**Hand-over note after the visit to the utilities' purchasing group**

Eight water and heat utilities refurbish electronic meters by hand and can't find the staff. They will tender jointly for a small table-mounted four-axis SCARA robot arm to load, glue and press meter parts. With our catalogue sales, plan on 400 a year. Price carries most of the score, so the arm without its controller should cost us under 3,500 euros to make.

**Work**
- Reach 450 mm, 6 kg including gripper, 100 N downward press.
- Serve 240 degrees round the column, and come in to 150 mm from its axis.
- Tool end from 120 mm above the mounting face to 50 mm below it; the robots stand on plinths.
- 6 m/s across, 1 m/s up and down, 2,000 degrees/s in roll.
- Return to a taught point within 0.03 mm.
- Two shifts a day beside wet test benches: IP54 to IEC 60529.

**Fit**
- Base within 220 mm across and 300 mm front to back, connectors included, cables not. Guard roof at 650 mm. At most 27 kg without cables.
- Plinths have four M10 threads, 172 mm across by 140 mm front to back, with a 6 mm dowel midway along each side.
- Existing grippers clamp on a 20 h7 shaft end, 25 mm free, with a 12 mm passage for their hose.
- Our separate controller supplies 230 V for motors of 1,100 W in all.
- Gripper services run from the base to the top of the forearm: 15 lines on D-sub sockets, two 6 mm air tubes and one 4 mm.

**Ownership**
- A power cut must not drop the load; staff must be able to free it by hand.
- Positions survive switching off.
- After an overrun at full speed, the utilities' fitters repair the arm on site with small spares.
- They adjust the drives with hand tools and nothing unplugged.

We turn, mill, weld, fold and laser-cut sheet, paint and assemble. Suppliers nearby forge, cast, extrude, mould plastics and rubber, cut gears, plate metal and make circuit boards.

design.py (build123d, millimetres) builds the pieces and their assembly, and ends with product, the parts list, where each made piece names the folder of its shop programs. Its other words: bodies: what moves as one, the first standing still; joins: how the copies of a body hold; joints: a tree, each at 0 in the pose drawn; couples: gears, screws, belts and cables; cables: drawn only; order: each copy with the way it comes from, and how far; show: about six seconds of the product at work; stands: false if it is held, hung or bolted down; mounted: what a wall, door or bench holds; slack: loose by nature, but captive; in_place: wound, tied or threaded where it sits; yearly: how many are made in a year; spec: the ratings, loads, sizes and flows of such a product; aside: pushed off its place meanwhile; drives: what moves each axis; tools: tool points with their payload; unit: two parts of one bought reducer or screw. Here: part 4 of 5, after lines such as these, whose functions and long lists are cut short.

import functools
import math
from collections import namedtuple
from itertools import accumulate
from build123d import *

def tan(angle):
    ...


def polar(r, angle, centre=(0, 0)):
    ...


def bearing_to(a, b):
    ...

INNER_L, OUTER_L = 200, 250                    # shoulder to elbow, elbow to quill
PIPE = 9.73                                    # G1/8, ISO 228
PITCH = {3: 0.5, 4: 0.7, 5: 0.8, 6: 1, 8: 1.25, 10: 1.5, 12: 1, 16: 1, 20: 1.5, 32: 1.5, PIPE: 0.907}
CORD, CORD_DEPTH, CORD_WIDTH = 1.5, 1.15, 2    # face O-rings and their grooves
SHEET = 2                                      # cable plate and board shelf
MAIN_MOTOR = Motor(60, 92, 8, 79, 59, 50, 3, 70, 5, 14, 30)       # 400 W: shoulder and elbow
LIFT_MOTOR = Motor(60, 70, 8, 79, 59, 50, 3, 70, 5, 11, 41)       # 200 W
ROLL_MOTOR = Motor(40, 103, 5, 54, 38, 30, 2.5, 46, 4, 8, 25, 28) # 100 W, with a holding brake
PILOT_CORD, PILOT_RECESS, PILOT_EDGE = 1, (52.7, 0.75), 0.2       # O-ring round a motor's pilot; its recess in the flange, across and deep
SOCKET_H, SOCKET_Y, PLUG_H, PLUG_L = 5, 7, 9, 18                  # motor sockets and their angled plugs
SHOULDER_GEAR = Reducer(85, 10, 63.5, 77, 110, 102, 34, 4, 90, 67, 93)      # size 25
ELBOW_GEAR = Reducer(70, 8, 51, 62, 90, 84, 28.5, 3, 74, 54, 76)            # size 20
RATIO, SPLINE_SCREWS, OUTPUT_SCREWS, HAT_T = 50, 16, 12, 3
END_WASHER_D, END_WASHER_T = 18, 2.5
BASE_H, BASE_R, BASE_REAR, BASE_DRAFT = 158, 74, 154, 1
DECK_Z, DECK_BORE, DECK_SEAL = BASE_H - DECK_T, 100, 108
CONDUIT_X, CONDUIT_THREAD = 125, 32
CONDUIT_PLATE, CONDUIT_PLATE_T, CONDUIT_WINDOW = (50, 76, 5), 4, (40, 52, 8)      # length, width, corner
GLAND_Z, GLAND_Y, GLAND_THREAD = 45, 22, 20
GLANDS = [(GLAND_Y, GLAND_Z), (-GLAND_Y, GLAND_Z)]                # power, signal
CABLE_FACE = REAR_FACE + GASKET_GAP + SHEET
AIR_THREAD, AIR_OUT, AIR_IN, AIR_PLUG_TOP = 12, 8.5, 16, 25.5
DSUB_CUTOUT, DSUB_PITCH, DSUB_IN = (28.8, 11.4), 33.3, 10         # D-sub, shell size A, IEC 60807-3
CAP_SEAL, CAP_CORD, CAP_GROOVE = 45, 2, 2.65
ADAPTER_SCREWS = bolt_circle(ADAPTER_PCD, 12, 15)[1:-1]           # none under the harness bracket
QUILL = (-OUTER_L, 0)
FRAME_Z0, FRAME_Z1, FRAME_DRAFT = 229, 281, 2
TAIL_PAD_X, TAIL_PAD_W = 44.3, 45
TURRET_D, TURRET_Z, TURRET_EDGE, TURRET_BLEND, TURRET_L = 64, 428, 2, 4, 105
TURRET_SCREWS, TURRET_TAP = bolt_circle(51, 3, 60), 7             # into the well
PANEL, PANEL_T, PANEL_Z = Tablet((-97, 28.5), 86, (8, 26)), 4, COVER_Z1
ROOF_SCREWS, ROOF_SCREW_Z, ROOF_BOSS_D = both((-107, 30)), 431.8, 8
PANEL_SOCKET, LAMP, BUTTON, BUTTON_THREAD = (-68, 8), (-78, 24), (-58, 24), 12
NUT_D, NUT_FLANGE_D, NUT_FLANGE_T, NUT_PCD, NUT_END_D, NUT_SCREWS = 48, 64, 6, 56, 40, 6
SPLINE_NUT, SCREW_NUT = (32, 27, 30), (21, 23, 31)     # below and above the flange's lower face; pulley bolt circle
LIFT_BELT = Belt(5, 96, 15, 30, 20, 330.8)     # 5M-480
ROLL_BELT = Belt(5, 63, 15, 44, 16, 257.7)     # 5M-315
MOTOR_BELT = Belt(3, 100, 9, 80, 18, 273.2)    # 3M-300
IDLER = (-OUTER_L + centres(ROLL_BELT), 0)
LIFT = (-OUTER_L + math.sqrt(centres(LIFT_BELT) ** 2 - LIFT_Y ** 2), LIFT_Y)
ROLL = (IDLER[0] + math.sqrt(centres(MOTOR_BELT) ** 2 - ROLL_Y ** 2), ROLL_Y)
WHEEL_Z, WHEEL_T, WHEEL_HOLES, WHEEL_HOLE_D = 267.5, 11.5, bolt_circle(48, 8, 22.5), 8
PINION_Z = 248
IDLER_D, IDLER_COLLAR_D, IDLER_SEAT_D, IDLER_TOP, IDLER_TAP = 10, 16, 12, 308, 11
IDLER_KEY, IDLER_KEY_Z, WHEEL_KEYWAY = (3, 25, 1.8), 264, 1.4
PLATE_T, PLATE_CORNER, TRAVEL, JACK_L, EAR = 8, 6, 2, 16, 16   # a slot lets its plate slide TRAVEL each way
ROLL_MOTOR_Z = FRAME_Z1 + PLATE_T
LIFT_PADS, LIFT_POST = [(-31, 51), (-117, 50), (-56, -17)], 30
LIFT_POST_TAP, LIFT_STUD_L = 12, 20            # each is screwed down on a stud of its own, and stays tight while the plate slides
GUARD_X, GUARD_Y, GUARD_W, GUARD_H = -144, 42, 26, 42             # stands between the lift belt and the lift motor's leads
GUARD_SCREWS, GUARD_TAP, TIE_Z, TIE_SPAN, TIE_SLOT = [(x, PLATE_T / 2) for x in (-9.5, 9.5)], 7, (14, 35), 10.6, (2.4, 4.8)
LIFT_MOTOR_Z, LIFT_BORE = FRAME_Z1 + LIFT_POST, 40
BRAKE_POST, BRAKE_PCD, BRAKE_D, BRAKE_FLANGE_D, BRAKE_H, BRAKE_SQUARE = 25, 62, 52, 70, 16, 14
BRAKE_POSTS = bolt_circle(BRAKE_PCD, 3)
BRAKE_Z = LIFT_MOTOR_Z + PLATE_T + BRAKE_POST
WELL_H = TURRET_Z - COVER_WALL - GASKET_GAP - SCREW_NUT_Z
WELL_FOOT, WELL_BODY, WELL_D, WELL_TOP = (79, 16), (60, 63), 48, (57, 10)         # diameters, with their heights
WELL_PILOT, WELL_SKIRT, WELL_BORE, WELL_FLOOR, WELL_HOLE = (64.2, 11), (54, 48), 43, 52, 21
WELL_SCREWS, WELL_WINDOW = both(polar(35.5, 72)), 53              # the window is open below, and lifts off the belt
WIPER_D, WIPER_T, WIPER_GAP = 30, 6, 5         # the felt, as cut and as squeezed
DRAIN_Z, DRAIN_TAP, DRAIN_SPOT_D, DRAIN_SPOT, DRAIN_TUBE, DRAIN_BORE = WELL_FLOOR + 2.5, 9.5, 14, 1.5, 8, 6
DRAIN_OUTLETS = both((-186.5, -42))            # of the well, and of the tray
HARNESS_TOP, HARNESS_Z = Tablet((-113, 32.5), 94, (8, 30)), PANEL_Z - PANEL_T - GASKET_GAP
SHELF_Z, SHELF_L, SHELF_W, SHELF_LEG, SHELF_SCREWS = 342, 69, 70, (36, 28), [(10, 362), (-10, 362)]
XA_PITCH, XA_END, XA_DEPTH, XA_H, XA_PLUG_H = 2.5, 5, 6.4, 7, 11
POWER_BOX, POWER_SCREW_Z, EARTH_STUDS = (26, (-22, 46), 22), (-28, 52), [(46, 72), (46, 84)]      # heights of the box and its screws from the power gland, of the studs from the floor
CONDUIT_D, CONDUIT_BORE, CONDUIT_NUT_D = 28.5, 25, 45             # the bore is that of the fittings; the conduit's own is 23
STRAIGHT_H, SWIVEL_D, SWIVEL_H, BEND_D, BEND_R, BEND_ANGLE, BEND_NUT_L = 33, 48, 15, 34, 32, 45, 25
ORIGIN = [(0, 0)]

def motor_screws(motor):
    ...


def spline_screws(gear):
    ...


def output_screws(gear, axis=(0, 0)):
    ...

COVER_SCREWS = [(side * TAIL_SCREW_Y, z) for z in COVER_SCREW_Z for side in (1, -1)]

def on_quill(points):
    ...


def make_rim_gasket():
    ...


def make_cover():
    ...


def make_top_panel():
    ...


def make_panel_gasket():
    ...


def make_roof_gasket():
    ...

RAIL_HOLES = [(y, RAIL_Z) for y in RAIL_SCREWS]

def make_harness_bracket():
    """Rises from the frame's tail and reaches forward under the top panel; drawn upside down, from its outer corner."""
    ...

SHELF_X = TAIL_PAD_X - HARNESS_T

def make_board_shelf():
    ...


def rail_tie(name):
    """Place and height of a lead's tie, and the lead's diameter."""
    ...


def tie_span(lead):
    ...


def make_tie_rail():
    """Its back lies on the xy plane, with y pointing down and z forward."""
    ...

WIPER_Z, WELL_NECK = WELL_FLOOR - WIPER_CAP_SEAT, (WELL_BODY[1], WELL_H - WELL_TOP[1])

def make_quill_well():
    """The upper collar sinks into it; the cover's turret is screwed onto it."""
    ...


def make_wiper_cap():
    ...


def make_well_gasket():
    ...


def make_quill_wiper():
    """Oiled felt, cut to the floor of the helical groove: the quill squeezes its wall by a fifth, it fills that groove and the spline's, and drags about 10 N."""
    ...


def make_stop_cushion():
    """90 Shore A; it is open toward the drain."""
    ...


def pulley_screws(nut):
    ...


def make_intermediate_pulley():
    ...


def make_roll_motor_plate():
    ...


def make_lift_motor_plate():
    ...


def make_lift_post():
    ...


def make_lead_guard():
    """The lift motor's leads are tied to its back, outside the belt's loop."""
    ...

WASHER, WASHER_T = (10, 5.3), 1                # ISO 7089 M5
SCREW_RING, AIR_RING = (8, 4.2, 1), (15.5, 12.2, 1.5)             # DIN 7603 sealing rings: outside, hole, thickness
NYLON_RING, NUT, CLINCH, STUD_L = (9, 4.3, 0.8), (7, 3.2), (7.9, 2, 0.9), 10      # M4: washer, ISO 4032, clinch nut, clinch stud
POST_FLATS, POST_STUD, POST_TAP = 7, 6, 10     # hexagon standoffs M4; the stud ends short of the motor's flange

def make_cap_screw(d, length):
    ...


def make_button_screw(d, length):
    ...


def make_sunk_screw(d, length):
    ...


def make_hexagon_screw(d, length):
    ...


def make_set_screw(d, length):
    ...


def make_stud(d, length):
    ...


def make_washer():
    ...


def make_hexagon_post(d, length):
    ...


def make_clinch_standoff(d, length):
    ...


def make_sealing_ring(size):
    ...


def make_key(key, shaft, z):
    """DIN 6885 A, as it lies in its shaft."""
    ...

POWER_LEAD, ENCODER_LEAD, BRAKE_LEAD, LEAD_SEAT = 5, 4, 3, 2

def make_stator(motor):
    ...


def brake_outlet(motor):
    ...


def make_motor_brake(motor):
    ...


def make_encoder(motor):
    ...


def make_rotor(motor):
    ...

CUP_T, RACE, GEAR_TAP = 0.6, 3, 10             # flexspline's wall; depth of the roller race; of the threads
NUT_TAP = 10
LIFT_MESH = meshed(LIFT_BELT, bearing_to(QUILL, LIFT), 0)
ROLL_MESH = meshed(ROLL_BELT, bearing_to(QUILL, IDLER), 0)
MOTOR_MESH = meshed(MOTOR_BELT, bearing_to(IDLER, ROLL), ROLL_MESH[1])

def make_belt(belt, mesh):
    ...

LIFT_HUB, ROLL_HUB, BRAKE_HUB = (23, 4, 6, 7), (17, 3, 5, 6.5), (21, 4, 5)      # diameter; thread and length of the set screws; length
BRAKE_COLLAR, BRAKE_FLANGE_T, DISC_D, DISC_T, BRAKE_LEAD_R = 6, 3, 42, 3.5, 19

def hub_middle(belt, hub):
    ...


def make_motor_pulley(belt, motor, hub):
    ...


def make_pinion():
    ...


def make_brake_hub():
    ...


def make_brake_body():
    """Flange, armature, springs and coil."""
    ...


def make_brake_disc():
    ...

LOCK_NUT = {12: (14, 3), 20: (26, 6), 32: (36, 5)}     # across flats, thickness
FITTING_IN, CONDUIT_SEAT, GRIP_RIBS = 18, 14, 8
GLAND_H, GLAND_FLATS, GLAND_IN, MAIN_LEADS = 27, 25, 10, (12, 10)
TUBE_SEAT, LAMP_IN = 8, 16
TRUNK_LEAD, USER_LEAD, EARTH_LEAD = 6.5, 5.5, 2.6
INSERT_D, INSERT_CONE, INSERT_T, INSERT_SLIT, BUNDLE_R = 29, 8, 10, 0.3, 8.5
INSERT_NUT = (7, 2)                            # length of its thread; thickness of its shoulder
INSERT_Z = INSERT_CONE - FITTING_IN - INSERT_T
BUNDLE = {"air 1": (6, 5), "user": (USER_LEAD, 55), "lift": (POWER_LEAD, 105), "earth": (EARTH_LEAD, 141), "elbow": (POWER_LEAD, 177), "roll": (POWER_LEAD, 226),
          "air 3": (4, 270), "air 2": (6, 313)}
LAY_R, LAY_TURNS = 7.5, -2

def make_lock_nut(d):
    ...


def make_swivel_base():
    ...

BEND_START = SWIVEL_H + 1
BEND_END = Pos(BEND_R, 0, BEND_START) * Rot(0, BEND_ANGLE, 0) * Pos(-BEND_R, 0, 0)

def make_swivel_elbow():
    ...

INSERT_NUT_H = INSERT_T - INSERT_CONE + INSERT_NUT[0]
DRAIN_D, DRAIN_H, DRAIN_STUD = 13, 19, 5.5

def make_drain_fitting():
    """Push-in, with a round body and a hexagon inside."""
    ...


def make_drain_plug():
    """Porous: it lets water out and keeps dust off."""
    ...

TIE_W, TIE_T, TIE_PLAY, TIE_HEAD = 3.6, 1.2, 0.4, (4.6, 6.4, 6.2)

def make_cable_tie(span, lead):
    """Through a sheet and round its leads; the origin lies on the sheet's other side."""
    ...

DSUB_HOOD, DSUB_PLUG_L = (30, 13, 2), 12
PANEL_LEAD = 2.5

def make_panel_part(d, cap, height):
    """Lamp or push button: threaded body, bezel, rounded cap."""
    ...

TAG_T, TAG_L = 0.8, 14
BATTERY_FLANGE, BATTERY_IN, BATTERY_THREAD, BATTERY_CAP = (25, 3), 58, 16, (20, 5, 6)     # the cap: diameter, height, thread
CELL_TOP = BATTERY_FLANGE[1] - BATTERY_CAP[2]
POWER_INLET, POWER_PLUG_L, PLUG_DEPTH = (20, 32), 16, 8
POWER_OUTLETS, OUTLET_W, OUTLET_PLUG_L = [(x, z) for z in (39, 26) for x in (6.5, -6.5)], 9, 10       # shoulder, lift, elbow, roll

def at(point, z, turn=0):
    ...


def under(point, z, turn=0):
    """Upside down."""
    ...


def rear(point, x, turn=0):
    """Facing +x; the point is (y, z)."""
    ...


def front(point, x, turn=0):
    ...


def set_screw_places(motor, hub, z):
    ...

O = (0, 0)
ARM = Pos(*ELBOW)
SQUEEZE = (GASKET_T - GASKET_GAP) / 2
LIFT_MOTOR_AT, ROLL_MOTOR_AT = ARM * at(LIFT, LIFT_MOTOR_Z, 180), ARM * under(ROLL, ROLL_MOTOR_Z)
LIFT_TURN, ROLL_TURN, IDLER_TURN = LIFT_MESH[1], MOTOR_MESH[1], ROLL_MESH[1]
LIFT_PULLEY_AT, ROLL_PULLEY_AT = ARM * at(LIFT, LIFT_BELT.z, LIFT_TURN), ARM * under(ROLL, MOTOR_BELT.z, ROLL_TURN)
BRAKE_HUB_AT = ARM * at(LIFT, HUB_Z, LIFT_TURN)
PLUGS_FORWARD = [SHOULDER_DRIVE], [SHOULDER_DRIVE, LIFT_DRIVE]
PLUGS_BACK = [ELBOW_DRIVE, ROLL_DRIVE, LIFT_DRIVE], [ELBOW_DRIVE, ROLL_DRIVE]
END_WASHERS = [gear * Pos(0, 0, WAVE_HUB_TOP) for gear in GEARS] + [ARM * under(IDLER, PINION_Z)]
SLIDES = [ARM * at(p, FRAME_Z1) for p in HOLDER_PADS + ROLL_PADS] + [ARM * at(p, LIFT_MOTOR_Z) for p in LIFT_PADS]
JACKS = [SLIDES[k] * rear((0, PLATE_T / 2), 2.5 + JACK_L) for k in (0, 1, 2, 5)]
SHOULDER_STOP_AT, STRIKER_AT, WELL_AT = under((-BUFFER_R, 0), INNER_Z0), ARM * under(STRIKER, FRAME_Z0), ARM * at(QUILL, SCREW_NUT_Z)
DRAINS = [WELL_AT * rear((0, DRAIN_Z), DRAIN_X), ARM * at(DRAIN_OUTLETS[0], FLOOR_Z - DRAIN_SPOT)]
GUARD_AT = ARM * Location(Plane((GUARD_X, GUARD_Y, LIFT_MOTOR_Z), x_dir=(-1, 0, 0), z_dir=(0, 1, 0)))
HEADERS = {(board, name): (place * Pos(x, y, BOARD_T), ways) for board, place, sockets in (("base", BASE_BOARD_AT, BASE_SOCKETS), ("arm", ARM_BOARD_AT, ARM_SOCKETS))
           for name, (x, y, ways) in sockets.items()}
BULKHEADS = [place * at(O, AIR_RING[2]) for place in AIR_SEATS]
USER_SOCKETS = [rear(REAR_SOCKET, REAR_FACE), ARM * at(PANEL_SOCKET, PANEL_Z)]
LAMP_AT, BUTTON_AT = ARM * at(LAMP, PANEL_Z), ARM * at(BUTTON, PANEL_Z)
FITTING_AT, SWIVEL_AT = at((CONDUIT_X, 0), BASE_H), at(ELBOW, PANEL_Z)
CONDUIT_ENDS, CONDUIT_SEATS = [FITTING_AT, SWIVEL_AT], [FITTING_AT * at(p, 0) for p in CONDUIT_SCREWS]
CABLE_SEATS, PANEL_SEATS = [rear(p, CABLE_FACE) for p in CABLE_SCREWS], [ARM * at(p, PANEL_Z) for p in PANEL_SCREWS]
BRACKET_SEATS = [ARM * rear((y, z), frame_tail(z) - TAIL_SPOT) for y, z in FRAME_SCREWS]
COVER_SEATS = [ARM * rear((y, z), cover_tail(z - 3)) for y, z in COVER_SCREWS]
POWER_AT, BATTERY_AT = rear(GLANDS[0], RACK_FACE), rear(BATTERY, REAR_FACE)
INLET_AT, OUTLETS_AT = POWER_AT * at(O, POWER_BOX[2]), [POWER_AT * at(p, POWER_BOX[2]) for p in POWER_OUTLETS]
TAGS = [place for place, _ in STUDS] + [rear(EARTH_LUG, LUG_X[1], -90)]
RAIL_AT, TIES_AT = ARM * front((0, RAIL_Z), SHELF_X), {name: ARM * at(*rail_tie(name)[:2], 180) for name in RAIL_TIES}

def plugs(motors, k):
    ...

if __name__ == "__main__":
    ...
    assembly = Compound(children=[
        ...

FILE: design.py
        ARM * at(IDLER, IDLER_KEY_Z, IDLER_TURN) * make_key(IDLER_KEY, IDLER_D, 0),  # Intermediate key-1
        ARM * at(IDLER, WHEEL_Z, IDLER_TURN) * make_intermediate_pulley(),  # Intermediate pulley-1
        ARM * at(IDLER, (PINION_Z + WHEEL_Z) / 2, IDLER_TURN) * make_pinion(),  # Pinion pulley-1
        END_WASHERS[2] * at(O, END_WASHER_T) * make_cap_screw(4, 12),  # Pinion screw-1
        ARM * at(QUILL, ROLL_BELT.z) * make_belt(ROLL_BELT, ROLL_MESH),  # Spline belt-1
        ARM * at(IDLER, MOTOR_BELT.z, bearing_to(IDLER, ROLL)) * make_belt(MOTOR_BELT, MOTOR_MESH),  # Roll motor belt-1
        ARM * at(QUILL, LIFT_BELT.z, bearing_to(QUILL, LIFT)) * make_belt(LIFT_BELT, LIFT_MESH),  # Lift belt-1
        ARM * at(ROLL, FRAME_Z1) * make_roll_motor_plate(),  # Roll motor plate-1
        ROLL_MOTOR_AT * make_stator(ROLL_MOTOR),  # Roll stator-1
        ROLL_MOTOR_AT * make_motor_brake(ROLL_MOTOR),  # Roll brake-1
        ROLL_MOTOR_AT * make_encoder(ROLL_MOTOR),  # Roll encoder-1
        ARM * under(ROLL, ROLL_MOTOR_Z, ROLL_TURN) * make_rotor(ROLL_MOTOR),  # Roll rotor-1
        *[ROLL_MOTOR_AT * under(p, -ROLL_MOTOR.flange) * make_cap_screw(4, 12) for p in motor_screws(ROLL_MOTOR)],  # Roll motor screw
        ROLL_PULLEY_AT * make_motor_pulley(MOTOR_BELT, ROLL_MOTOR, ROLL_HUB),  # Roll motor pulley-1
        *[ROLL_PULLEY_AT * place * make_set_screw(*ROLL_HUB[1:3]) for place in set_screw_places(ROLL_MOTOR, ROLL_HUB, hub_middle(MOTOR_BELT, ROLL_HUB))],  # Roll set screw
        *[ARM * at(p, FRAME_Z1 + LIFT_STUD_L / 2) * make_stud(5, LIFT_STUD_L) for p in LIFT_PADS],  # Post stud
        *[ARM * at(p, FRAME_Z1) * make_lift_post() for p in LIFT_PADS],  # Lift post
        ARM * at(LIFT, LIFT_MOTOR_Z) * make_lift_motor_plate(),  # Lift motor plate-1
        GUARD_AT * make_lead_guard(),  # Lead guard-1
        *[GUARD_AT * at(p, SHEET) * make_cap_screw(3, 8) for p in GUARD_SCREWS],  # Guard screw
        *[ARM * at((GUARD_X, GUARD_Y), LIFT_MOTOR_Z + z) * make_cable_tie(TIE_SPAN, POWER_LEAD) for z in TIE_Z],  # Cable tie
        LIFT_MOTOR_AT * make_stator(LIFT_MOTOR),  # Lift stator-1
        LIFT_MOTOR_AT * make_encoder(LIFT_MOTOR),  # Lift encoder-1
        ARM * at(LIFT, LIFT_MOTOR_Z, LIFT_TURN) * make_rotor(LIFT_MOTOR),  # Lift rotor-1
        LIFT_PULLEY_AT * make_motor_pulley(LIFT_BELT, LIFT_MOTOR, LIFT_HUB),  # Lift motor pulley-1
        *[LIFT_PULLEY_AT * place * make_set_screw(*LIFT_HUB[1:3]) for place in set_screw_places(LIFT_MOTOR, LIFT_HUB, hub_middle(LIFT_BELT, LIFT_HUB))],  # Lift set screw
        BRAKE_HUB_AT * make_brake_hub(),  # Brake hub-1
        *[BRAKE_HUB_AT * place * make_set_screw(*BRAKE_HUB[1:]) for place in set_screw_places(LIFT_MOTOR, BRAKE_HUB, BRAKE_COLLAR / 2)],  # Hub set screw
        *[ARM * at(LIFT, BRAKE_Z - BRAKE_POST) * at(p, 0) * make_hexagon_post(4, BRAKE_POST) for p in BRAKE_POSTS],  # Brake post
        ARM * at(LIFT, BRAKE_Z) * make_brake_body(),  # Brake body-1
        ARM * at(LIFT, BRAKE_Z, LIFT_TURN) * make_brake_disc(),  # Brake disc-1
        *[ARM * at(LIFT, BRAKE_Z) * at(p, BRAKE_FLANGE_T) * make_cap_screw(4, 10) for p in BRAKE_POSTS],  # Brake screw
        *[place * at(O, PLATE_T) * make_washer() for place in SLIDES],  # Slot washer
        *[place * at(O, PLATE_T + WASHER_T) * make_cap_screw(5, 18) for place in SLIDES[:5]],  # Slot screw
        *[place * at(O, PLATE_T + WASHER_T) * make_cap_screw(5, 18) for place in SLIDES[5:]],  # Post screw
        *[place * make_hexagon_screw(4, JACK_L) for place in JACKS],  # Tension screw
        WELL_AT * at(O, WIPER_Z - (WIPER_T - WIPER_GAP) / 2) * make_quill_wiper(),  # Quill wiper-1
        WELL_AT * at(O, WIPER_Z) * make_wiper_cap(),  # Wiper cap-1
        WELL_AT * make_quill_well(),  # Quill well-1
        *[WELL_AT * at(p, WELL_FOOT[1]) * make_cap_screw(4, 25) for p in WELL_SCREWS],  # Well screw
        WELL_AT * at(O, WELL_FLOOR) * make_stop_cushion(),  # Stop cushion-1
        *[place * make_drain_fitting() for place in DRAINS],  # Drain fitting
        ARM * under(DRAIN_OUTLETS[1], FRAME_Z0) * make_drain_plug(),  # Drain plug-1
        WELL_AT * at(O, WELL_H - SQUEEZE) * make_well_gasket(),  # Well gasket-1
        ARM * under((TAIL_PAD_X, 0), HARNESS_Z, 180) * make_harness_bracket(),  # Harness bracket-1
        *[place * at(O, SCREW_RING[2]) * make_button_screw(4, 14) for place in BRACKET_SEATS],  # Bracket screw
        *[ARM * rear(p, SHELF_X) * make_clinch_standoff(4, 10) for p in COVER_SCREWS[:2]],  # Long cover standoff
        *[ARM * rear(p, SHELF_X) * make_clinch_standoff(4, 6) for p in COVER_SCREWS[2:]],  # Short cover standoff
        ARM * at((SHELF_X, 0), SHELF_Z, 180) * make_board_shelf(),  # Board shelf-1
        *[ARM * front(p, SHELF_X - SHEET) * make_cap_screw(4, 6) for p in SHELF_SCREWS],  # Shelf screw
        RAIL_AT * make_tie_rail(),  # Tie rail-1
        *[ARM * front(p, SHELF_X - SHEET) * make_cap_screw(4, 6) for p in RAIL_HOLES],  # Rail screw
        *[TIES_AT[name] * make_cable_tie(tie_span(POWER_LEAD), POWER_LEAD) for name in ("elbow", "roll")],  # Lead tie
        TIES_AT["trunk"] * make_cable_tie(tie_span(TRUNK_LEAD), TRUNK_LEAD),  # Trunk tie-1
        ARM * at(O, FRAME_Z1) * make_rim_gasket(),  # Rim gasket-1
        ARM * at(O, HARNESS_Z) * make_roof_gasket(),  # Roof gasket-1
        ARM * make_cover(),  # Cover-1
        *[place * make_sealing_ring(NYLON_RING) for place in COVER_SEATS],  # Cover washer
        *[place * at(O, NYLON_RING[2]) * make_button_screw(4, 10) for place in COVER_SEATS],  # Cover screw
        *[ARM * at(p, ROOF_SCREW_Z) * make_sunk_screw(3, 8) for p in ROOF_SCREWS],  # Roof screw
        *[ARM * at(p, TURRET_Z) * make_sunk_screw(3, 10) for p in on_quill(TURRET_SCREWS)],  # Turret screw
        ARM * at(O, HARNESS_Z - SQUEEZE) * make_panel_gasket(),  # Panel gasket-1
        ARM * at(O, PANEL_Z - PANEL_T) * make_top_panel(),  # Top panel-1
        *[place * at(O, SCREW_RING[2]) * make_button_screw(4, 10) for place in PANEL_SEATS],  # Panel screw
        LAMP_AT * make_panel_part(BUTTON_THREAD, 8, 6),  # Lamp-1
        BUTTON_AT * make_panel_part(BUTTON_THREAD, 9, 4),  # Brake release button-1
        SWIVEL_AT * make_swivel_base(),  # Swivel base-1
        *[place * under(O, -t, 30) * make_lock_nut(CONDUIT_THREAD) for place, t in zip(CONDUIT_ENDS, (CONDUIT_PLATE_T, PANEL_T))],  # Swivel nut
        SWIVEL_AT * make_swivel_elbow(),  # Swivel elbow-1
    ])


# ================================================================ harness
SAFE_BEND = 3.5                                # bend radius in cable diameters


def xyz(vector):
    return [round(v, 3) for v in vector]


def spot(place, x=0, y=0, z=0):
    return tuple((place * Pos(x, y, z)).position)


def run(body, corners, d):
    """A lead from corner to corner, each of them rounded."""
    points, r = [Vector(*p) for p in corners], SAFE_BEND * d
    ways = [(b - a).normalized() for a, b in zip(points, points[1:])]
    way = [(points[0], ways[0])]
    for p, u, v in zip(points[1:], ways, ways[1:]):
        half = u.get_angle(v) / 2
        if half > 0.1:
            way += [(p - u * r * tan(half), u), (p + (v - u).normalized() * r * (math.hypot(1, tan(half)) - 1), (u + v).normalized()), (p + v * r * tan(half), v)]
    way.append((points[-1], ways[-1]))
    return [[body, xyz(p), xyz(u)] for k, (p, u) in enumerate(way) if k == 0 or (p - way[k - 1][0]).length > 0.2]


def route(body, d, a, b, way):
    """From the end a to the end b. The way: so far straight out of a, the corners, so far straight into b."""
    out, *corners, back = way
    return run(body, [spot(a), spot(a, z=out), *corners, spot(b, z=back), spot(b)], d)


def along_elbow(length):
    return spot(SWIVEL_AT * BEND_END, z=length)[::2]


ARCH = [("base", (CONDUIT_X, BASE_H + STRAIGHT_H - CONDUIT_SEAT), 90), ("base", (CONDUIT_X, BASE_H + STRAIGHT_H), 90), ("base", (118, 274), 99), ("base", (100, 355), 106),
        ("base", (78, 418), 113), ("base", (48, 478), 121), ("inner arm", (-66, 543.6), 180),
        ("conduit elbow", along_elbow(BEND_NUT_L), 180 + BEND_ANGLE), ("conduit elbow", along_elbow(BEND_NUT_L - CONDUIT_SEAT), 180 + BEND_ANGLE)]
ELBOW_WAY = [("conduit elbow", along_elbow(0), 180 + BEND_ANGLE), ("conduit elbow", (-INNER_L, PANEL_Z + BEND_START), 270), ("outer arm", (-INNER_L, PANEL_Z - FITTING_IN), 270)]


def in_conduit(stations, r=0, angle=0):
    """The way of a lead that winds round the middle line, r off it."""
    lengths, way = [0, *accumulate(math.dist(a[1], b[1]) for a, b in zip(stations, stations[1:]))], []
    for (body, (x, z), heading), length in zip(stations, lengths):
        along = Vector(1, 0, 0).rotate(Axis.Y, -heading)
        out = along.rotate(Axis.Y, 90).rotate(Axis((0, 0, 0), along), angle + 360 * LAY_TURNS * length / lengths[-1]) * r
        way.append([body, xyz(Vector(x, 0, z) + out), xyz((along + along.cross(out) * (math.tau * LAY_TURNS / lengths[-1])).normalized())])
    return way


def lead(d, finish, through):
    return {"d": d, "finish": finish, "through": through}


# The end of a lead is a place whose z axis points the way that the lead leaves.
def plug_end(motors, n, k):
    facing, way = (rear, 1) if motors is PLUGS_FORWARD else (front, -1)
    return plugs(motors, k)[n] * facing((0, PLUG_H / 2), way * (PLUG_L / 2 - LEAD_SEAT))


def header_end(board, name, y=0):
    return HEADERS[board, name][0] * at((0, y), XA_PLUG_H)


def insert_end(name):
    return FITTING_AT * under(polar(BUNDLE_R, BUNDLE[name][1]) if name in BUNDLE else O, INSERT_Z - INSERT_NUT[1])


def swivel_end(name):
    """The arch has turned the bundle over."""
    return SWIVEL_AT * under(polar(LAY_R, 180 - BUNDLE[name][1]) if name in BUNDLE else O, -FITTING_IN)


def rail_end(name, way):
    """Over (way 1) or under (-1) its tie."""
    return TIES_AT[name] * (at if way > 0 else under)((0, SHEET + (rail_tie(name)[2] + TIE_PLAY) / 2), way * TIE_W / 2)


def guard_ends(x):
    """Over and under the guard's ties."""
    lying = (GUARD_X + x, GUARD_Y + SHEET + (POWER_LEAD + TIE_PLAY) / 2)
    return ARM * at(lying, LIFT_MOTOR_Z + TIE_Z[1] + TIE_W), ARM * under(lying, LIFT_MOTOR_Z + TIE_Z[0] - TIE_W / 2)


OUTLETS = [place * at(O, OUTLET_PLUG_L - LEAD_SEAT) for place in OUTLETS_AT]
TUBE_ENDS = [place * under(O, TUBE_SEAT - AIR_IN) for place in BULKHEADS]
USER_ENDS = [place * under(O, LEAD_SEAT - DSUB_IN - DSUB_PLUG_L) for place in USER_SOCKETS]
TAG_ENDS = [place * rear((0, 2), TAG_L - 5) for place in TAGS]
POWER_GUARD, ENCODER_GUARD = guard_ends(ENCODER_LEAD / 2 + 0.1), guard_ends(-POWER_LEAD / 2 - 0.1)
# Each stretch of lead: diameter, its two ends, its way. Tubes and user lead lie in loops, so that the rear plate comes 120 mm out along the main cables
IN_BASE = {
    "shoulder": (POWER_LEAD, OUTLETS[1], plug_end(PLUGS_FORWARD, 0, 0), (27, (107, 13, 119), 20)),
    "shoulder encoder": (ENCODER_LEAD, header_end("base", "shoulder"), plug_end(PLUGS_FORWARD, 0, 1), (26, (66, -5, 118), 13)),
    "battery": (PANEL_LEAD, BATTERY_AT * under(O, LEAD_SEAT - BATTERY_IN), header_end("base", "battery"), (20, (68, -26, 131), 39)),
    "supply earth": (EARTH_LEAD, TAG_ENDS[0], POWER_AT * rear((POWER_BOX[1][0] / 2, POWER_BOX[2] / 2), POWER_BOX[0] / 2), (8, 8)),
    "base earth": (EARTH_LEAD, TAG_ENDS[2], TAG_ENDS[8], (8, (124, 34, 13), 13)),
    "rear earth": (EARTH_LEAD, TAG_ENDS[3], TAG_ENDS[4], (24, (143, -94, 15), (109, 34, 52), 14)),
    "cable earth": (EARTH_LEAD, TAG_ENDS[5], TAG_ENDS[6], (9, (143, 0, 68), 9)),
    "trunk": (TRUNK_LEAD, header_end("base", "trunk"), insert_end("trunk"), (50, 29)),
    "elbow": (POWER_LEAD, OUTLETS[3], insert_end("elbow"), (22, 20)),
    "lift": (POWER_LEAD, OUTLETS[0], insert_end("lift"), (17, 39)),
    "roll": (POWER_LEAD, OUTLETS[2], insert_end("roll"), (27, 45)),
    "earth": (EARTH_LEAD, TAG_ENDS[1], insert_end("earth"), (13, 8)),
    "user": (USER_LEAD, USER_ENDS[0], insert_end("user"), (21, (104, 63, 86), 82)),
    "air 1": (BUNDLE["air 1"][0], TUBE_ENDS[0], insert_end("air 1"), (30, (71, 9, 78), 80)),
    "air 2": (BUNDLE["air 2"][0], TUBE_ENDS[1], insert_end("air 2"), (75, (112, -43, 58), 40)),
    "air 3": (BUNDLE["air 3"][0], TUBE_ENDS[2], insert_end("air 3"), (39, (118, -45, 45), (152, -45, 56), 28)),
}

IN_ARM = {
    "trunk": (TRUNK_LEAD, swivel_end("trunk"), rail_end("trunk", 1), (10, 10)),
    "trunk tail": (TRUNK_LEAD, rail_end("trunk", -1), header_end("arm", "trunk"), (4, 4)),
    "elbow": (POWER_LEAD, swivel_end("elbow"), rail_end("elbow", 1), (9, (-163, -12, 381), 25)),
    "elbow tail": (POWER_LEAD, rail_end("elbow", -1), plug_end(PLUGS_BACK, 0, 0), (10, 10)),
    "lift": (POWER_LEAD, swivel_end("lift"), POWER_GUARD[0], (19, (-222, 48, 392), 17)),
    "lift tail": (POWER_LEAD, POWER_GUARD[1], plug_end(PLUGS_BACK, 2, 0), (5, (-339, 53, 299), (-349, 43, 246), 29)),
    "roll": (POWER_LEAD, swivel_end("roll"), rail_end("roll", 1), (33, (-209, -22, 380), 22)),
    "roll tail": (POWER_LEAD, rail_end("roll", -1), plug_end(PLUGS_BACK, 1, 0), (3, 5)),
    "earth": (EARTH_LEAD, swivel_end("earth"), TAG_ENDS[7], (23, (-172, 31, 394), 9)),
    "user": (USER_LEAD, swivel_end("user"), USER_ENDS[1], (18, 39)),
    "air 1": (BUNDLE["air 1"][0], swivel_end("air 1"), TUBE_ENDS[3], (17, 45)),
    "air 2": (BUNDLE["air 2"][0], swivel_end("air 2"), TUBE_ENDS[4], (11, (-215, 0, 383), (-241, -14, 386), 22)),
    "air 3": (BUNDLE["air 3"][0], swivel_end("air 3"), TUBE_ENDS[5], (30, 20)),
    "elbow encoder": (ENCODER_LEAD, header_end("arm", "elbow"), plug_end(PLUGS_BACK, 0, 1), (21, (-197, -44, 375), 16)),
    "roll encoder": (ENCODER_LEAD, header_end("arm", "roll"), plug_end(PLUGS_BACK, 1, 1), (10, (-257, -28, 404), 19)),
    "lift encoder": (ENCODER_LEAD, header_end("arm", "lift"), ENCODER_GUARD[0], (19, 30)),
    "lift encoder tail": (ENCODER_LEAD, ENCODER_GUARD[1], plug_end(PLUGS_FORWARD, 1, 1), (12, 7)),
    "brake": (BRAKE_LEAD, header_end("arm", "brake"), ARM * at(LIFT, BRAKE_Z) * at((BRAKE_LEAD_R, 0), BRAKE_H - LEAD_SEAT), (15, 13)),
    "roll brake": (BRAKE_LEAD, header_end("arm", "roll brake"), ROLL_MOTOR_AT * rear((0, brake_outlet(ROLL_MOTOR)), ROLL_MOTOR.frame / 2 - LEAD_SEAT), (17, 20)),
    "lamp": (PANEL_LEAD, header_end("arm", "panel", XA_PITCH), LAMP_AT * under(O, LEAD_SEAT - LAMP_IN), (9, 8)),
    "button": (PANEL_LEAD, header_end("arm", "panel", -XA_PITCH), BUTTON_AT * under(O, LEAD_SEAT - LAMP_IN), (11, 8)),
    "drain": (DRAIN_TUBE, *[place * at(O, DRAIN_H - TUBE_SEAT) for place in DRAINS], (21, (-355, -34, 347), (-390, -47, 284), 12)),
}


def in_base(name):
    return route("base", *IN_BASE[name])


def in_arm(name):
    return route("outer arm", *IN_ARM[name]) + (in_arm(f"{name} tail") if f"{name} tail" in IN_ARM else [])


def long_lead(name, finish):
    lying = (LAY_R, BUNDLE[name][1]) if name in BUNDLE else ()
    gripped = ["base", xyz(spot(insert_end(name), z=-INSERT_NUT[1] - INSERT_T)), [0, 0, 1]]
    return lead(IN_BASE[name][0], finish, in_base(name) + [gripped] + in_conduit(ARCH + ELBOW_WAY, *lying)[:-1] + in_arm(name))


# Supply rails, all but the cell's from the controller:
#   230 V three-phase PWM, one amplifier for each motor, by the power cable, the power socket and a plug for each motor:
#     shoulder and elbow 2.8 A (8.4 A peak), lift 1.6 A (4.8 A), roll 1.1 A (3.3 A); screened leads of 4 x 0.5 mm2, the screen earthed at both ends
#   5 V, 0.6 A for the four encoders and their RS-485 pairs, by the signal cable, the battery board, the trunk and the junction board;
#     all these cables are screened, and a pin of each plug takes the screen to the board's mounting screws
#   24 V, 0.6 A for the lift and roll brakes (controller's brake output, or the release button) and the lamp, by the same way;
#     when the mains fails, a battery in the controller feeds the button's line, and not the brake output;
#     the output is a bare contact in the DC line, and a 33 V suppressor on the junction board lets the coils drop in about 20 ms
#   3.6 V from the cell, through a blocking diode and a resistor, keeps the encoders' turn count
#   earth, 1.5 mm2, runs from the power socket to a stud on the rack; from three more studs to the harness bracket, the base's lug and the rear plate;
#     and from there to the cable plate. Each terminal has a stud or screw of its own, and a toothed washer
# The controller holds the fuses of these rails. The stop button and the gate are its inputs: they cut the amplifiers, short the motors and drop both brakes.
CABLES = [
    lead(CONDUIT_D, "black corrugated plastic", in_conduit(ARCH)),
    lead(MAIN_LEADS[0], "grey plastic", run("base", [(CABLE_FACE + GLAND_H - 1, *GLANDS[0]), spot(INLET_AT, z=POWER_PLUG_L - LEAD_SEAT)], MAIN_LEADS[0])),
    lead(MAIN_LEADS[1], "grey plastic", run("base", [(CABLE_FACE + GLAND_H - 1, *GLANDS[1]), spot(header_end("base", "controller"))], MAIN_LEADS[1])),
    *[lead(IN_BASE[name][0], f"{colour} plastic", in_base(name)) for name, colour in (("shoulder", "orange"), ("shoulder encoder", "green"), ("battery", "red"))],
    *[lead(EARTH_LEAD, "yellow plastic", in_base(f"{name} earth")) for name in ("supply", "base", "rear", "cable")],
    *[long_lead(name, f"{colour} plastic") for colour, names in (("grey", ["trunk"]), ("orange", ["elbow", "lift", "roll"]), ("yellow", ["earth"]), ("black", ["user"]),
                                                                 ("blue", ["air 1", "air 2", "air 3"])) for name in names],
    *[lead(IN_ARM[name][0], f"{colour} plastic", in_arm(name)) for colour, names in (("green", ["elbow encoder", "roll encoder", "lift encoder"]), ("red", ["brake", "roll brake"]),
                                                                                     ("black", ["lamp", "button"]), ("clear", ["drain"])) for name in names],
]


# ================================================================ product
def made(name, material, finish, **more):
    return {name: {"folder": name.lower().replace(" ", "_"), "material": material, "finish": finish, **more}}


def standard(what, *names, finish=None):
    return {name: {"bought": what, **({"finish": finish} if finish else {})} for name in names}


def bought(name, what, material, finish, grams, threads=(), **more):
    return {name: {"bought": what, "material": material, "finish": finish, "grams": grams, **({"threads": list(threads)} if threads else {}), **more}}


def thread(d, z0, z1, points=ORIGIN, male=False):
    return [{"male": male, "d": d, "pitch": PITCH[d], "from": xyz((*p, z0)), "to": xyz((*p, z1))} for p in points]


def set_screw_threads(motor, hub, z):
    return [{"male": False, "d": hub[1], "pitch": PITCH[hub[1]], "from": xyz((*polar(motor.shaft / 2, a), z)), "to": xyz((*polar(hub[0] / 2, a), z))} for a in (0, 90)]


def motor_pieces(name, what, grams, threads=()):
    return {**bought(f"{name} stator", what, "aluminium", "black paint", grams[0]), **bought(f"{name} rotor", what, "steel", "bright steel", grams[1], threads),
            **bought(f"{name} encoder", what, "PBT-GF30", "dark grey plastic", grams[2])}


def reducer_pieces(name, size, gear, grams):
    what, top = f"strain wave reducer, hat unit {size} with crossed roller bearing, {RATIO} to 1", gear.height - HAT_T
    return {**bought(f"{name} circular spline", what, "alloy steel", "blackened steel", grams[0], thread(gear.screw, 0, GEAR_TAP, spline_screws(gear))),
            **bought(f"{name} output ring", what, "bearing steel", "bright steel", grams[1], thread(gear.screw, top, top - GEAR_TAP, output_screws(gear))),
            **bought(f"{name} flexspline", what, "alloy steel", "bright steel", grams[2]), **bought(f"{name} wave generator", what, "bearing steel", "bright steel", grams[3]),
            **standard(f"ORING {gear.inner_seal}x{CORD}", f"{name} spline seal"), **standard(f"ORING {gear.outer_seal}x{CORD}", f"{name} output seal")}


def belt_piece(name, belt, grams):
    return bought(name, f"high-torque timing belt round-tooth {belt.pitch} mm, {belt.width} wide, endless, {belt.teeth * belt.pitch} long, {belt.teeth} teeth, HTD {belt.pitch}M", "rubber", "black rubber", grams, flexible=True)


def pulley_name(belt, hole):
    return f"timing pulley HTD {belt.pitch}M, {belt.driver} teeth, {belt.width} mm belt, bore {hole}"


def post_piece(name, d, length, grams):
    return bought(name, f"male-female hexagon standoff M{d} x {length} + {POST_STUD}, {POST_FLATS} across flats, steel", "steel", "zinc steel", grams,
                  thread(d, 0, -POST_STUD, male=True) + thread(d, length, length - POST_TAP))


def nut_piece(name, d, material, finish, grams):
    return bought(name, f"lock nut M{d} x {PITCH[d]}", material, finish, grams, thread(d, 0, LOCK_NUT[d][1]))


def header_pieces(header, plug, ways):
    what = f"JST XA latching connector, {ways}-way, header and plug"
    return {**bought(header, what, "PA6", "white plastic", ways / 10), **bought(plug, what, "PA6", "white plastic", ways / 10)}


def all_of(name, last=1, first=1):
    return [f"{name}-{k}" for k in range(first, last + 1)]


def one(*names):
    return [f"{name}-1" for name in names]


ABOVE, BELOW, REAR, FRONT, NEAR, FAR = (0, 0, 1), (0, 0, -1), (1, 0, 0), (-1, 0, 0), (0, -1, 0), (0, 1, 0)


def put(copies, way=None, travel=None):
    return {"put": [copies] if isinstance(copies, str) else copies, **({"from": xyz(way), "travel": travel} if way else {})}


def group(name, way, travel, *steps):
    return [{"group": name, "steps": list(steps)}, put(f"@{name}", way, travel)]


def radial(copies, turn, way=1):
    """Two set screws, a quarter turn apart."""
    return [put(copy, (*polar(1, turn + way * 90 * k), 0), 12) for k, copy in enumerate(copies)]


def drive_steps(name, flange, n, up, key_way):
    """Reducer, flange and motor; up is the way that the shaft points."""
    down = tuple(-v for v in up)
    return [put(one(*[f"{name} {part}" for part in ("circular spline", "output ring", "flexspline", "wave generator")])),
            put(f"{name} spline seal-1", down, 10), put(flange, down, 20), put(all_of(f"{name} spline screw", SPLINE_SCREWS), down, 25),
            *group(f"{name.lower()} motor", down, 40, put([f"Main {part}-{n}" for part in ("stator", "rotor", "encoder")]),
                   put(f"Wave spacer-{n}", up, 35), put(f"Motor key-{n}", key_way, 30), put(f"Motor seal-{n}", up, 35)),
            put(all_of("Motor screw", 4 * n, 4 * n - 3), down, 95), put(f"End washer-{n}", up, 25), put(f"End screw-{n}", up, 30), put(f"{name} output seal-1", up, 10)]


def cap_steps(n, way):
    return [*group(f"cap {n}", way, 15, put(f"Grease cap-{n}"), put(f"Cap seal-{n}", tuple(-v for v in way), 10)), put(all_of("Cap screw", 3 * n, 3 * n - 2), way, 15)]


def fitting_steps(n, *names):
    """A conduit fitting in its plate."""
    return [*group(f"fitting {n}", ABOVE, 25, put(one(*names)), put(f"Fitting seal-{n}", BELOW, 20)), put(f"Swivel nut-{n}", BELOW, 20)]


def earth_steps(first, last, way):
    return [put(all_of(f"Earth {name}", last, first), way, 10) for name in ("terminal", "washer", "nut")]


def slot_steps(washers, screws, jacks):
    return [put(washers, ABOVE, 100), put(screws, ABOVE, 110), put(jacks, REAR, 15)]


def sealed_screws(name, n, way):
    return [put(all_of("Screw seal", 4 * n, 4 * n - 3), way, 5), put(all_of(name, 4), way, 18)]


def air_set(name, n):
    return all_of(f"Large {name}", 2 * n, 2 * n - 1) + [f"Small {name}-{n}"]


def panel_steps(n, out, back):
    """Air fittings and user socket of one end of the harness."""
    return [put(all_of("Bulkhead seal", 3 * n, 3 * n - 2), out, 5), put(air_set("air bulkhead", n), out, 20), put(all_of("Panel nut", 3 * n, 3 * n - 2), back, 20),
            put(f"User socket-{n}", out, 20), put(all_of("Jack post", 2 * n, 2 * n - 1), out, 15), put(f"User plug-{n}", back, 10)]


WHITE, RUBBER, ALUMINIUM, SHEET_STEEL, STRONG_STEEL = "#f2f2f0 paint", "rubber NBR", "aluminium 6061-T6", "steel DC01", "structural steel S355"
BALL_SPLINE = "ball screw spline 20 x 20 with two rotary nuts and their groove wipers, 437 long"
BRAKE = "spring-applied brake 1 N m, 24 V 6 W, square hub, bore 11"
SWIVEL = "swivel conduit elbow 45 degrees, NW 23, M32 x 1.5, IP66"
POWER_PAIR = "keyed power distribution block with latching plugs, 16 poles and earth in, four screened outlets, 400 V 10 A"
ROLL_SERVO = "AC servo motor 100 W, 230 V, 0.32 N m, 40 frame, absolute encoder, holding brake 0.32 N m 24 V 6 W, shaft with two flats"
BATTERY_TUBE = "panel-mount battery holder 1 x AA with screw cap and leads, M20 x 1.5, IP65"
USER_PAIR = "D-sub feed-through socket, 15-way, sealed, with its inner plug"
BASE_HEADERS = all_of("Trunk header", 2) + one("Encoder header", "Two-way header")
BASE_PLUGS = all_of("Trunk plug", 2) + one("Encoder board plug", "Two-way plug")
RAIL_TIE_COPIES = all_of("Lead tie", 2) + one("Trunk tie")
ARM_HEADERS = ["Trunk header-3", *all_of("Encoder header", 4, 2), "Panel header-1", *all_of("Two-way header", 3, 2)]
ARM_PLUGS = ["Trunk plug-3", *all_of("Encoder board plug", 4, 2), "Panel plug-1", *all_of("Two-way plug", 3, 2)]

product = {
    "name": "Four-axis SCARA robot, 450 mm, 6 kg",
    "yearly": 400,
    "pieces": {
        **made("Base", "aluminium A356", WHITE), **made("Inner arm", "aluminium A356", WHITE), **made("Outer arm", "aluminium A356", WHITE),
        **made("Cover", "ABS", "#f2f2f0 plastic"),
        **made("Shoulder flange", "steel C45", "blackened steel"), **made("Shoulder stop", STRONG_STEEL, "zinc steel"), **made("Stop collar", "steel C45", "blackened steel"),
        **made("Elbow stop", STRONG_STEEL, "zinc steel"), **made("Elbow striker", "steel C45", "zinc steel"),
        **made("Shoulder buffer", "TPU", "light grey rubber"), **made("Elbow buffer", "TPU", "light grey rubber"),      # 95 Shore A
        **made("End washer", "steel C45", "blackened steel"), **made("Wave spacer", "steel C45", "bright steel"), **made("Intermediate shaft", "steel C45", "bright steel"),
        **made("Inner spacer", "steel C45", "bright steel"), **made("Wiper cap", ALUMINIUM, "aluminium"), **made("Lift post", ALUMINIUM, "aluminium"), **made("Conduit plate", ALUMINIUM, WHITE),
        **made("Elbow adapter", ALUMINIUM, "aluminium"), **made("Grease cap", ALUMINIUM, WHITE), **made("Nose housing", ALUMINIUM, "black paint"),
        **made("Quill well", ALUMINIUM, WHITE), **made("Bearing holder", ALUMINIUM, "aluminium"), **made("Bearing spacer", ALUMINIUM, "aluminium"),
        **made("Spline pulley", ALUMINIUM, "aluminium"), **made("Screw pulley", ALUMINIUM, "aluminium"), **made("Intermediate pulley", ALUMINIUM, "aluminium"),
        **made("Screw nut plate", ALUMINIUM, "aluminium"), **made("Roll motor plate", ALUMINIUM, "aluminium"), **made("Lift motor plate", ALUMINIUM, "aluminium"),
        **made("Bottom plate", SHEET_STEEL, "zinc steel"), **made("Electrics rack", SHEET_STEEL, "zinc steel"), **made("Harness bracket", STRONG_STEEL, "zinc steel"),
        **made("Board shelf", SHEET_STEEL, "zinc steel"), **made("Lead guard", SHEET_STEEL, "zinc steel"),
        **made("Rear plate", SHEET_STEEL, "zinc steel"), **made("Cable plate", SHEET_STEEL, "zinc steel"), **made("Top panel", ALUMINIUM, "aluminium"),
        **made("Bottom gasket", "foam", "black rubber"), **made("Conduit gasket", "foam", "black rubber"),      # closed cells
        **made("Rear gasket", "foam", "black rubber"), **made("Cable gasket", "foam", "black rubber"), **made("Panel gasket", "foam", "light grey rubber"),      # closed cells
        **made("Rim gasket", "foam", "light grey rubber"), **made("Roof gasket", "foam", "light grey rubber"),      # closed cells
        **made("Well gasket", "foam", "light grey rubber"), **made("Quill wiper", "felt", "grey felt"), **made("Stop cushion", RUBBER, "black rubber"),
        **made("Battery board", "FR4", "green plastic"), **made("Junction board", "FR4", "green plastic"),
        **made("Collar cushion", "TPU", "black rubber"), **made("Stop filler", "foam", "light grey rubber"), **made("Tie rail", SHEET_STEEL, "zinc steel"),
        **motor_pieces("Main", "AC servo motor 400 W, 230 V, 1.27 N m, 60 frame, absolute encoder, shaft seal", (950, 280, 70), thread(5, MAIN_MOTOR.shaft_l, MAIN_MOTOR.shaft_l - 12)),
        **motor_pieces("Lift", "AC servo motor 200 W, 230 V, 0.64 N m, 60 frame, absolute encoder, long shaft 11 x 41 with two flats", (650, 180, 70)),
        **motor_pieces("Roll", ROLL_SERVO, (360, 100, 40)), **bought("Roll brake", ROLL_SERVO, "steel", "black paint", 200),
        **reducer_pieces("Shoulder", 25, SHOULDER_GEAR, (480, 570, 100, 160)), **reducer_pieces("Elbow", 20, ELBOW_GEAR, (300, 345, 65, 100)),
        **bought("Quill", BALL_SPLINE, "bearing steel", "chrome", 520),
        **bought("Spline nut housing", BALL_SPLINE, "bearing steel", "blackened steel", 250),
        **bought("Spline nut", BALL_SPLINE, "bearing steel", "blackened steel", 330, thread(4, SPLINE_NUT[1], SPLINE_NUT[1] - NUT_TAP, pulley_screws(SPLINE_NUT))),
        **bought("Screw nut housing", BALL_SPLINE, "bearing steel", "bright steel", 170),
        **bought("Screw nut", BALL_SPLINE, "bearing steel", "bright steel", 300, thread(4, SCREW_NUT[1], SCREW_NUT[1] - NUT_TAP, pulley_screws(SCREW_NUT))),
        **belt_piece("Lift belt", LIFT_BELT, 24), **belt_piece("Spline belt", ROLL_BELT, 16), **belt_piece("Roll motor belt", MOTOR_BELT, 6),
        **bought("Lift motor pulley", pulley_name(LIFT_BELT, LIFT_MOTOR.shaft), "aluminium 6061", "aluminium", 35, set_screw_threads(LIFT_MOTOR, LIFT_HUB, hub_middle(LIFT_BELT, LIFT_HUB))),
        **bought("Roll motor pulley", pulley_name(MOTOR_BELT, ROLL_MOTOR.shaft), "aluminium 6061", "aluminium", 9, set_screw_threads(ROLL_MOTOR, ROLL_HUB, hub_middle(MOTOR_BELT, ROLL_HUB))),
        **bought("Pinion pulley", pulley_name(ROLL_BELT, IDLER_D) + ", keyway", "steel C45", "bright steel", 52),
        **bought("Brake body", BRAKE, "steel", "zinc steel", 215), **bought("Brake disc", BRAKE, "phenolic laminate", "dark grey plastic", 10),
        **bought("Brake hub", BRAKE, "steel", "bright steel", 15, set_screw_threads(LIFT_MOTOR, BRAKE_HUB, BRAKE_COLLAR / 2)),
        **standard("BEARING 6001", "Bearing inner ring", "Bearing outer ring"),
        **bought("Bore circlip", "bore circlip DIN 472 28 x 1.2, groove 29.4 x 1.3", "spring steel", "blackened steel", 1.8, flexible=True),
        **bought("Shaft circlip", "shaft circlip DIN 471 12 x 1, groove 11.5", "spring steel", "blackened steel", 0.5, flexible=True),
        **bought("Quill circlip", "shaft circlip DIN 471 20 x 1.2, groove 19", "spring steel", "blackened steel", 1.3, flexible=True),
        **bought("Motor key", "shaft key DIN 6885 A, 5 x 5 x 16", "steel C45", "bright steel", 2.9),
        **bought("Intermediate key", "shaft key DIN 6885 A, 3 x 3 x 25", "steel C45", "bright steel", 1.7),
        **standard(f"ORING {MAIN_MOTOR.pilot}x{PILOT_CORD}", "Motor seal"), **standard(f"ORING {DECK_SEAL}x{CORD}", "Flange seal"), **standard(f"ORING {CAP_SEAL - 0.5}x{CAP_CORD}", "Cap seal"),
        **standard(f"ORING {CONDUIT_THREAD}x{CORD}", "Fitting seal"), **standard(f"ORING {GLAND_THREAD}x{CORD}", "Gland seal"), **standard(f"ORING {BATTERY_THREAD}x{CORD}", "Battery cap seal"),
        **bought("Screw seal", "flat sealing ring DIN 7603 4 x 8 x 1, aluminium, for M4", "aluminium", "aluminium", 0.1), **standard("NYLON M4", "Cover washer"),
        **bought("Bulkhead seal", "flat sealing ring DIN 7603 12 x 15.5 x 1.5, aluminium, for M12", "aluminium", "aluminium", 0.3),
        **bought("Base cable insert", "slit multi-hole strain relief insert for M32 fittings, nine holes to order", "TPE", "black rubber", 4),
        **bought("Insert nut", "pressure nut M32 x 1.5 for a strain relief insert", "PA6", "black plastic", 5, thread(CONDUIT_THREAD, 0, INSERT_NUT_H)),
        **post_piece("Brake post", 4, BRAKE_POST, 8), **bought("Cable tie", "cable tie 3.6 x 140, nylon, 180 N", "PA6", "black plastic", 0.5, flexible=True),
        **bought("Lead tie", "cable tie 3.6 x 100, nylon, 180 N", "PA6", "black plastic", 0.4, flexible=True), **bought("Trunk tie", "cable tie 3.6 x 120, nylon, 180 N", "PA6", "black plastic", 0.4, flexible=True),
        **bought("Drain fitting", "push-in fitting, straight, round body, G1/8, 8 mm tube", "brass", "nickel", 12, thread(PIPE, 0, -DRAIN_STUD, male=True)),
        **bought("Drain plug", "sintered drain and breather plug G1/8, flush, hexagon socket", "sintered stainless steel", "grey steel", 2, thread(PIPE, 0, -DRAIN_STUD, male=True)),
        **bought("Earth washer", "toothed lock washer DIN 6797 A 4.3 x 8 x 0.5, for M4", "spring steel", "zinc steel", 0.1),
        **standard("STANDOFF M3x8", "Board standoff"), **standard("STANDOFF M4x10", "Long cover standoff"), **standard("STANDOFF M4x6", "Short cover standoff"),
        **standard("CLINCH M4", "Clinch nut"), **standard("STUD M4x10", "Earth stud"), **standard("ISO4032 M4", "Earth nut"),
        **standard("ISO2338 5x16", "Flange dowel"), **standard("ISO7089 M5", "Slot washer", "Nut plate washer"),
        **standard("ISO4762 M3x6", "Board screw", "Holder screw"), **standard("ISO4762 M3x8", "Guard screw"), **standard("ISO4762 M3x16", "Elbow spline screw"), **standard("ISO4762 M3x20", "Nose screw", finish="blackened steel"),
        **standard("ISO4762 M3x30", "Elbow output screw"), **standard("ISO4762 M4x6", "Shelf screw", "Rail screw"),
        **standard("ISO4762 M4x10", "Brake screw"), **standard("ISO4762 M4x10", "Earth screw", finish="zinc steel"),
        **standard("ISO4762 M4x12", "Pinion screw", "Roll motor screw", "Collar screw", finish="blackened steel"),
        **standard("ISO4762 M4x16", "Shoulder spline screw", "Adapter screw", "Spline nut screw", "Screw nut screw"),
        **standard("ISO4762 M4x20", "Pulley screw"), **standard("ISO4762 M4x25", "Well screw"), **standard("ISO4762 M4x30", "Shoulder output screw"),
        **standard("ISO4762 M5x12", "End screw"), **standard("ISO4762 M5x16", "Motor screw"), **standard("ISO4762 M5x18", "Slot screw", "Post screw"), **standard("ISO4762 M5x22", "Nut plate screw"),
        **standard("ISO4762 M6x16", "Flange screw", finish="blackened steel"), **standard("ISO4762 M10x20", "Base stop screw", finish="grey steel"),
        **standard("ISO7380 M4x10", "Rear screw", "Cable plate screw", "Cover screw", "Panel screw", finish="zinc steel"),
        **standard("ISO7380 M4x12", "Conduit plate screw", finish="zinc steel"), **standard("ISO7380 M4x14", "Bracket screw", finish="zinc steel"),
        **standard("ISO10642 M3x6", "Rack screw"), **standard("ISO10642 M3x8", "Roof screw", finish="zinc steel"), **standard("ISO10642 M3x10", "Bottom screw", "Cap screw", "Turret screw", finish="zinc steel"),
        **standard("ISO10642 M4x10", "Striker screw"), **standard("ISO10642 M5x16", "Elbow stop screw", "Shoulder stop screw", finish="zinc steel"),
        **standard("ISO4026 M3x5", "Roll set screw"), **standard("ISO4026 M4x5", "Hub set screw"), **standard("ISO4026 M4x6", "Lift set screw"), **standard("ROD M5x20", "Post stud"),
        **standard("ISO4017 M4x16", "Tension screw"),      # a spanner turns them from the side, with all motors in place
        **bought("Conduit fitting", "straight conduit fitting NW 23, M32 x 1.5, IP66", "PA6", "black plastic", 36, thread(CONDUIT_THREAD, 0, -FITTING_IN, male=True)),
        **bought("Swivel base", SWIVEL, "PA6", "black plastic", 16, thread(CONDUIT_THREAD, 0, -FITTING_IN, male=True)), **bought("Swivel elbow", SWIVEL, "PA6", "black plastic", 42),
        **nut_piece("Swivel nut", CONDUIT_THREAD, "brass", "nickel", 13), **nut_piece("Gland nut", GLAND_THREAD, "PA6", "light grey plastic", 2),
        **nut_piece("Panel nut", AIR_THREAD, "brass", "nickel", 1.5),
        **bought("Power gland", "nylon cable gland M20 x 1.5, 9 to 13 mm, IP68", "PA6", "light grey plastic", 13, thread(GLAND_THREAD, 0, -GLAND_IN, male=True)),
        **bought("Signal gland", "nylon cable gland M20 x 1.5, 6 to 11 mm, IP68", "PA6", "light grey plastic", 13, thread(GLAND_THREAD, 0, -GLAND_IN, male=True)),
        **bought("Large air bulkhead", "push-in bulkhead union, 6 mm tube, 10 bar", "brass", "nickel", 18, thread(AIR_THREAD, 0, -AIR_IN, male=True)),
        **bought("Small air bulkhead", "push-in bulkhead union, 4 mm tube, 10 bar", "brass", "nickel", 20, thread(AIR_THREAD, 0, -AIR_IN, male=True)),
        **bought("Large blanking plug", "push-in blanking plug, 6 mm", "PP", "white plastic", 0.8), **bought("Small blanking plug", "push-in blanking plug, 4 mm", "PP", "white plastic", 0.4),
        **bought("User socket", USER_PAIR, "zinc", "nickel", 12), **bought("User plug", USER_PAIR, "zinc", "nickel", 12),
        **bought("Jack post", "D-sub jack post M3", "brass", "nickel", 1, thread(3, 0, -5, male=True)),
        **bought("Lamp", "LED indicator 24 V 20 mA, 12 mm, IP67", "brass", "#e8e4d8 plastic", 9, thread(BUTTON_THREAD, 0, -LAMP_IN, male=True)),
        **bought("Brake release button", "push button 24 V 2 A, 12 mm, normally open, IP65", "stainless steel", "nickel", 9, thread(BUTTON_THREAD, 0, -LAMP_IN, male=True)),
        **header_pieces("Trunk header", "Trunk plug", 15), **header_pieces("Encoder header", "Encoder board plug", 6),
        **header_pieces("Panel header", "Panel plug", 4), **header_pieces("Two-way header", "Two-way plug", 2),
        **bought("Forward power plug", "servo power plug, 4-way, lead toward the shaft", "PBT-GF30", "black plastic", 5),
        **bought("Rearward power plug", "servo power plug, 4-way, lead toward the rear", "PBT-GF30", "black plastic", 5),
        **bought("Forward encoder plug", "servo feedback plug, 7-way, lead toward the shaft", "PBT-GF30", "black plastic", 4),
        **bought("Rearward encoder plug", "servo feedback plug, 7-way, lead toward the rear", "PBT-GF30", "black plastic", 4),
        **bought("Power socket", POWER_PAIR, "PA6", "white plastic", 42), **bought("Power plug", POWER_PAIR, "PA6", "white plastic", 24),
        **bought("Motor lead plug", POWER_PAIR, "PA6", "white plastic", 2.5),
        **bought("Battery holder", BATTERY_TUBE, "PA6", "black plastic", 9, thread(GLAND_THREAD, 0, -GLAND_IN, male=True) + thread(BATTERY_THREAD, BATTERY_FLANGE[1], CELL_TOP)),
        **bought("Battery cap", BATTERY_TUBE, "PA6", "black plastic", 3, thread(BATTERY_THREAD, 0, -BATTERY_CAP[2], male=True)),
        **bought("Cell", "primary cell ER14505, 3.6 V, 2.6 Ah, not rechargeable", "steel", "purple plastic", 18),
        **bought("Earth terminal", "crimp ring terminal M4, 1.5-2.5 mm2", "copper, tinned", "tin", 0.8),
    },
    "bodies": {
        "base": ["Base-1"],
        "shoulder rotor": one("Main rotor", "Wave spacer", "Motor key", "Shoulder wave generator", "End washer", "End screw"),
        "inner arm": [*one("Inner arm", "Shoulder output ring", "Shoulder flexspline", "Shoulder output seal", "Shoulder stop", "Shoulder buffer", "Shoulder stop screw", "Elbow output ring", "Elbow flexspline", "Elbow output seal"),
                      *all_of("Shoulder output screw", OUTPUT_SCREWS), *all_of("Elbow output screw", OUTPUT_SCREWS), *all_of("Grease cap", 2), *all_of("Cap seal", 2), *all_of("Cap screw", 6),
                      *all_of("Elbow stop", 2), *all_of("Elbow stop screw", 2), *all_of("Stop filler", 2)],
        "elbow rotor": ["Main rotor-2", "Wave spacer-2", "Motor key-2", "Elbow wave generator-1", "End washer-2", "End screw-2"],
        "outer arm": [*one("Outer arm", "Elbow adapter", "Elbow circular spline", "Elbow spline seal", "Elbow striker", "Elbow buffer", "Spline nut housing", "Nose housing", "Screw nut plate", "Screw nut housing",
                           "Bearing holder", "Bearing spacer", "Bore circlip", "Spline belt", "Roll motor belt", "Lift belt", "Roll motor plate", "Roll stator", "Roll brake", "Roll encoder",
                           "Lift motor plate", "Lift stator", "Lift encoder", "Brake body", "Lead guard", "Quill wiper", "Wiper cap", "Quill well", "Stop cushion", "Well gasket", "Harness bracket",
                           "Board shelf", "Junction board", "Rim gasket", "Roof gasket", "Cover", "Panel gasket", "Top panel", "Lamp", "Brake release button", "Swivel base", "Tie rail", "Trunk tie", "Drain plug"),
                      "Main stator-2", "Main encoder-2", "Motor seal-2", "Swivel nut-2", "User plug-2", "Forward encoder plug-2", "Earth stud-8", "Earth terminal-8", "Earth washer-8", "Earth nut-8",
                      "Small air bulkhead-2", "Small blanking plug-2", "User socket-2", "Fitting seal-2", *ARM_HEADERS, *ARM_PLUGS,
                      *[copy for name, last, first in [
                          ("Elbow spline screw", SPLINE_SCREWS, 1), ("Motor screw", 12, 5), ("Adapter screw", len(ADAPTER_SCREWS), 1), ("Spline nut screw", NUT_SCREWS, 1), ("Nose screw", 4, 1), ("Nut plate screw", 4, 1),
                          ("Screw nut screw", NUT_SCREWS, 1), ("Bearing outer ring", 2, 1), ("Roll motor screw", 4, 1), ("Post stud", 3, 1), ("Lift post", 3, 1), ("Brake post", 3, 1), ("Brake screw", 3, 1),
                          ("Slot washer", 8, 1), ("Slot screw", 5, 1), ("Post screw", 3, 1), ("Tension screw", 4, 1), ("Well screw", 2, 1), ("Turret screw", 3, 1), ("Bracket screw", 4, 1),
                          ("Striker screw", 2, 1), ("Nut plate washer", 4, 1), ("Guard screw", 2, 1), ("Cable tie", 2, 1), ("Lead tie", 2, 1), ("Rail screw", 2, 1), ("Drain fitting", 2, 1),
                          ("Long cover standoff", 2, 1), ("Short cover standoff", 2, 1), ("Shelf screw", 2, 1), ("Cover screw", 4, 1), ("Panel screw", 4, 1), ("Board standoff", 8, 5),
                          ("Board screw", 8, 5), ("Rearward power plug", 3, 1), ("Rearward encoder plug", 2, 1), ("Large air bulkhead", 4, 3), ("Large blanking plug", 4, 3),
                          ("Panel nut", 8, 4), ("Jack post", 4, 3), ("Screw seal", 12, 5), ("Bulkhead seal", 6, 4), ("Cover washer", 4, 1), ("Roof screw", 2, 1)] for copy in all_of(name, last, first)]],
        "conduit elbow": ["Swivel elbow-1"],
        "spline nut": [*one("Spline nut", "Spline pulley"), *all_of("Pulley screw", 4)],
        "quill": ["Quill-1", "Collar cushion-1", *all_of("Quill circlip", 2), *all_of("Stop collar", 2), *all_of("Collar screw", 2)],
        "screw nut": [*one("Screw nut", "Screw pulley"), *all_of("Pulley screw", 8, 5)],
        "lift rotor": [*one("Lift rotor", "Lift motor pulley", "Brake hub", "Brake disc"), *all_of("Lift set screw", 2), *all_of("Hub set screw", 2)],
        "intermediate shaft": [*one("Intermediate shaft", "Intermediate key", "Intermediate pulley", "Pinion pulley", "Pinion screw", "Inner spacer", "Shaft circlip"), "End washer-3", *all_of("Bearing inner ring", 2)],
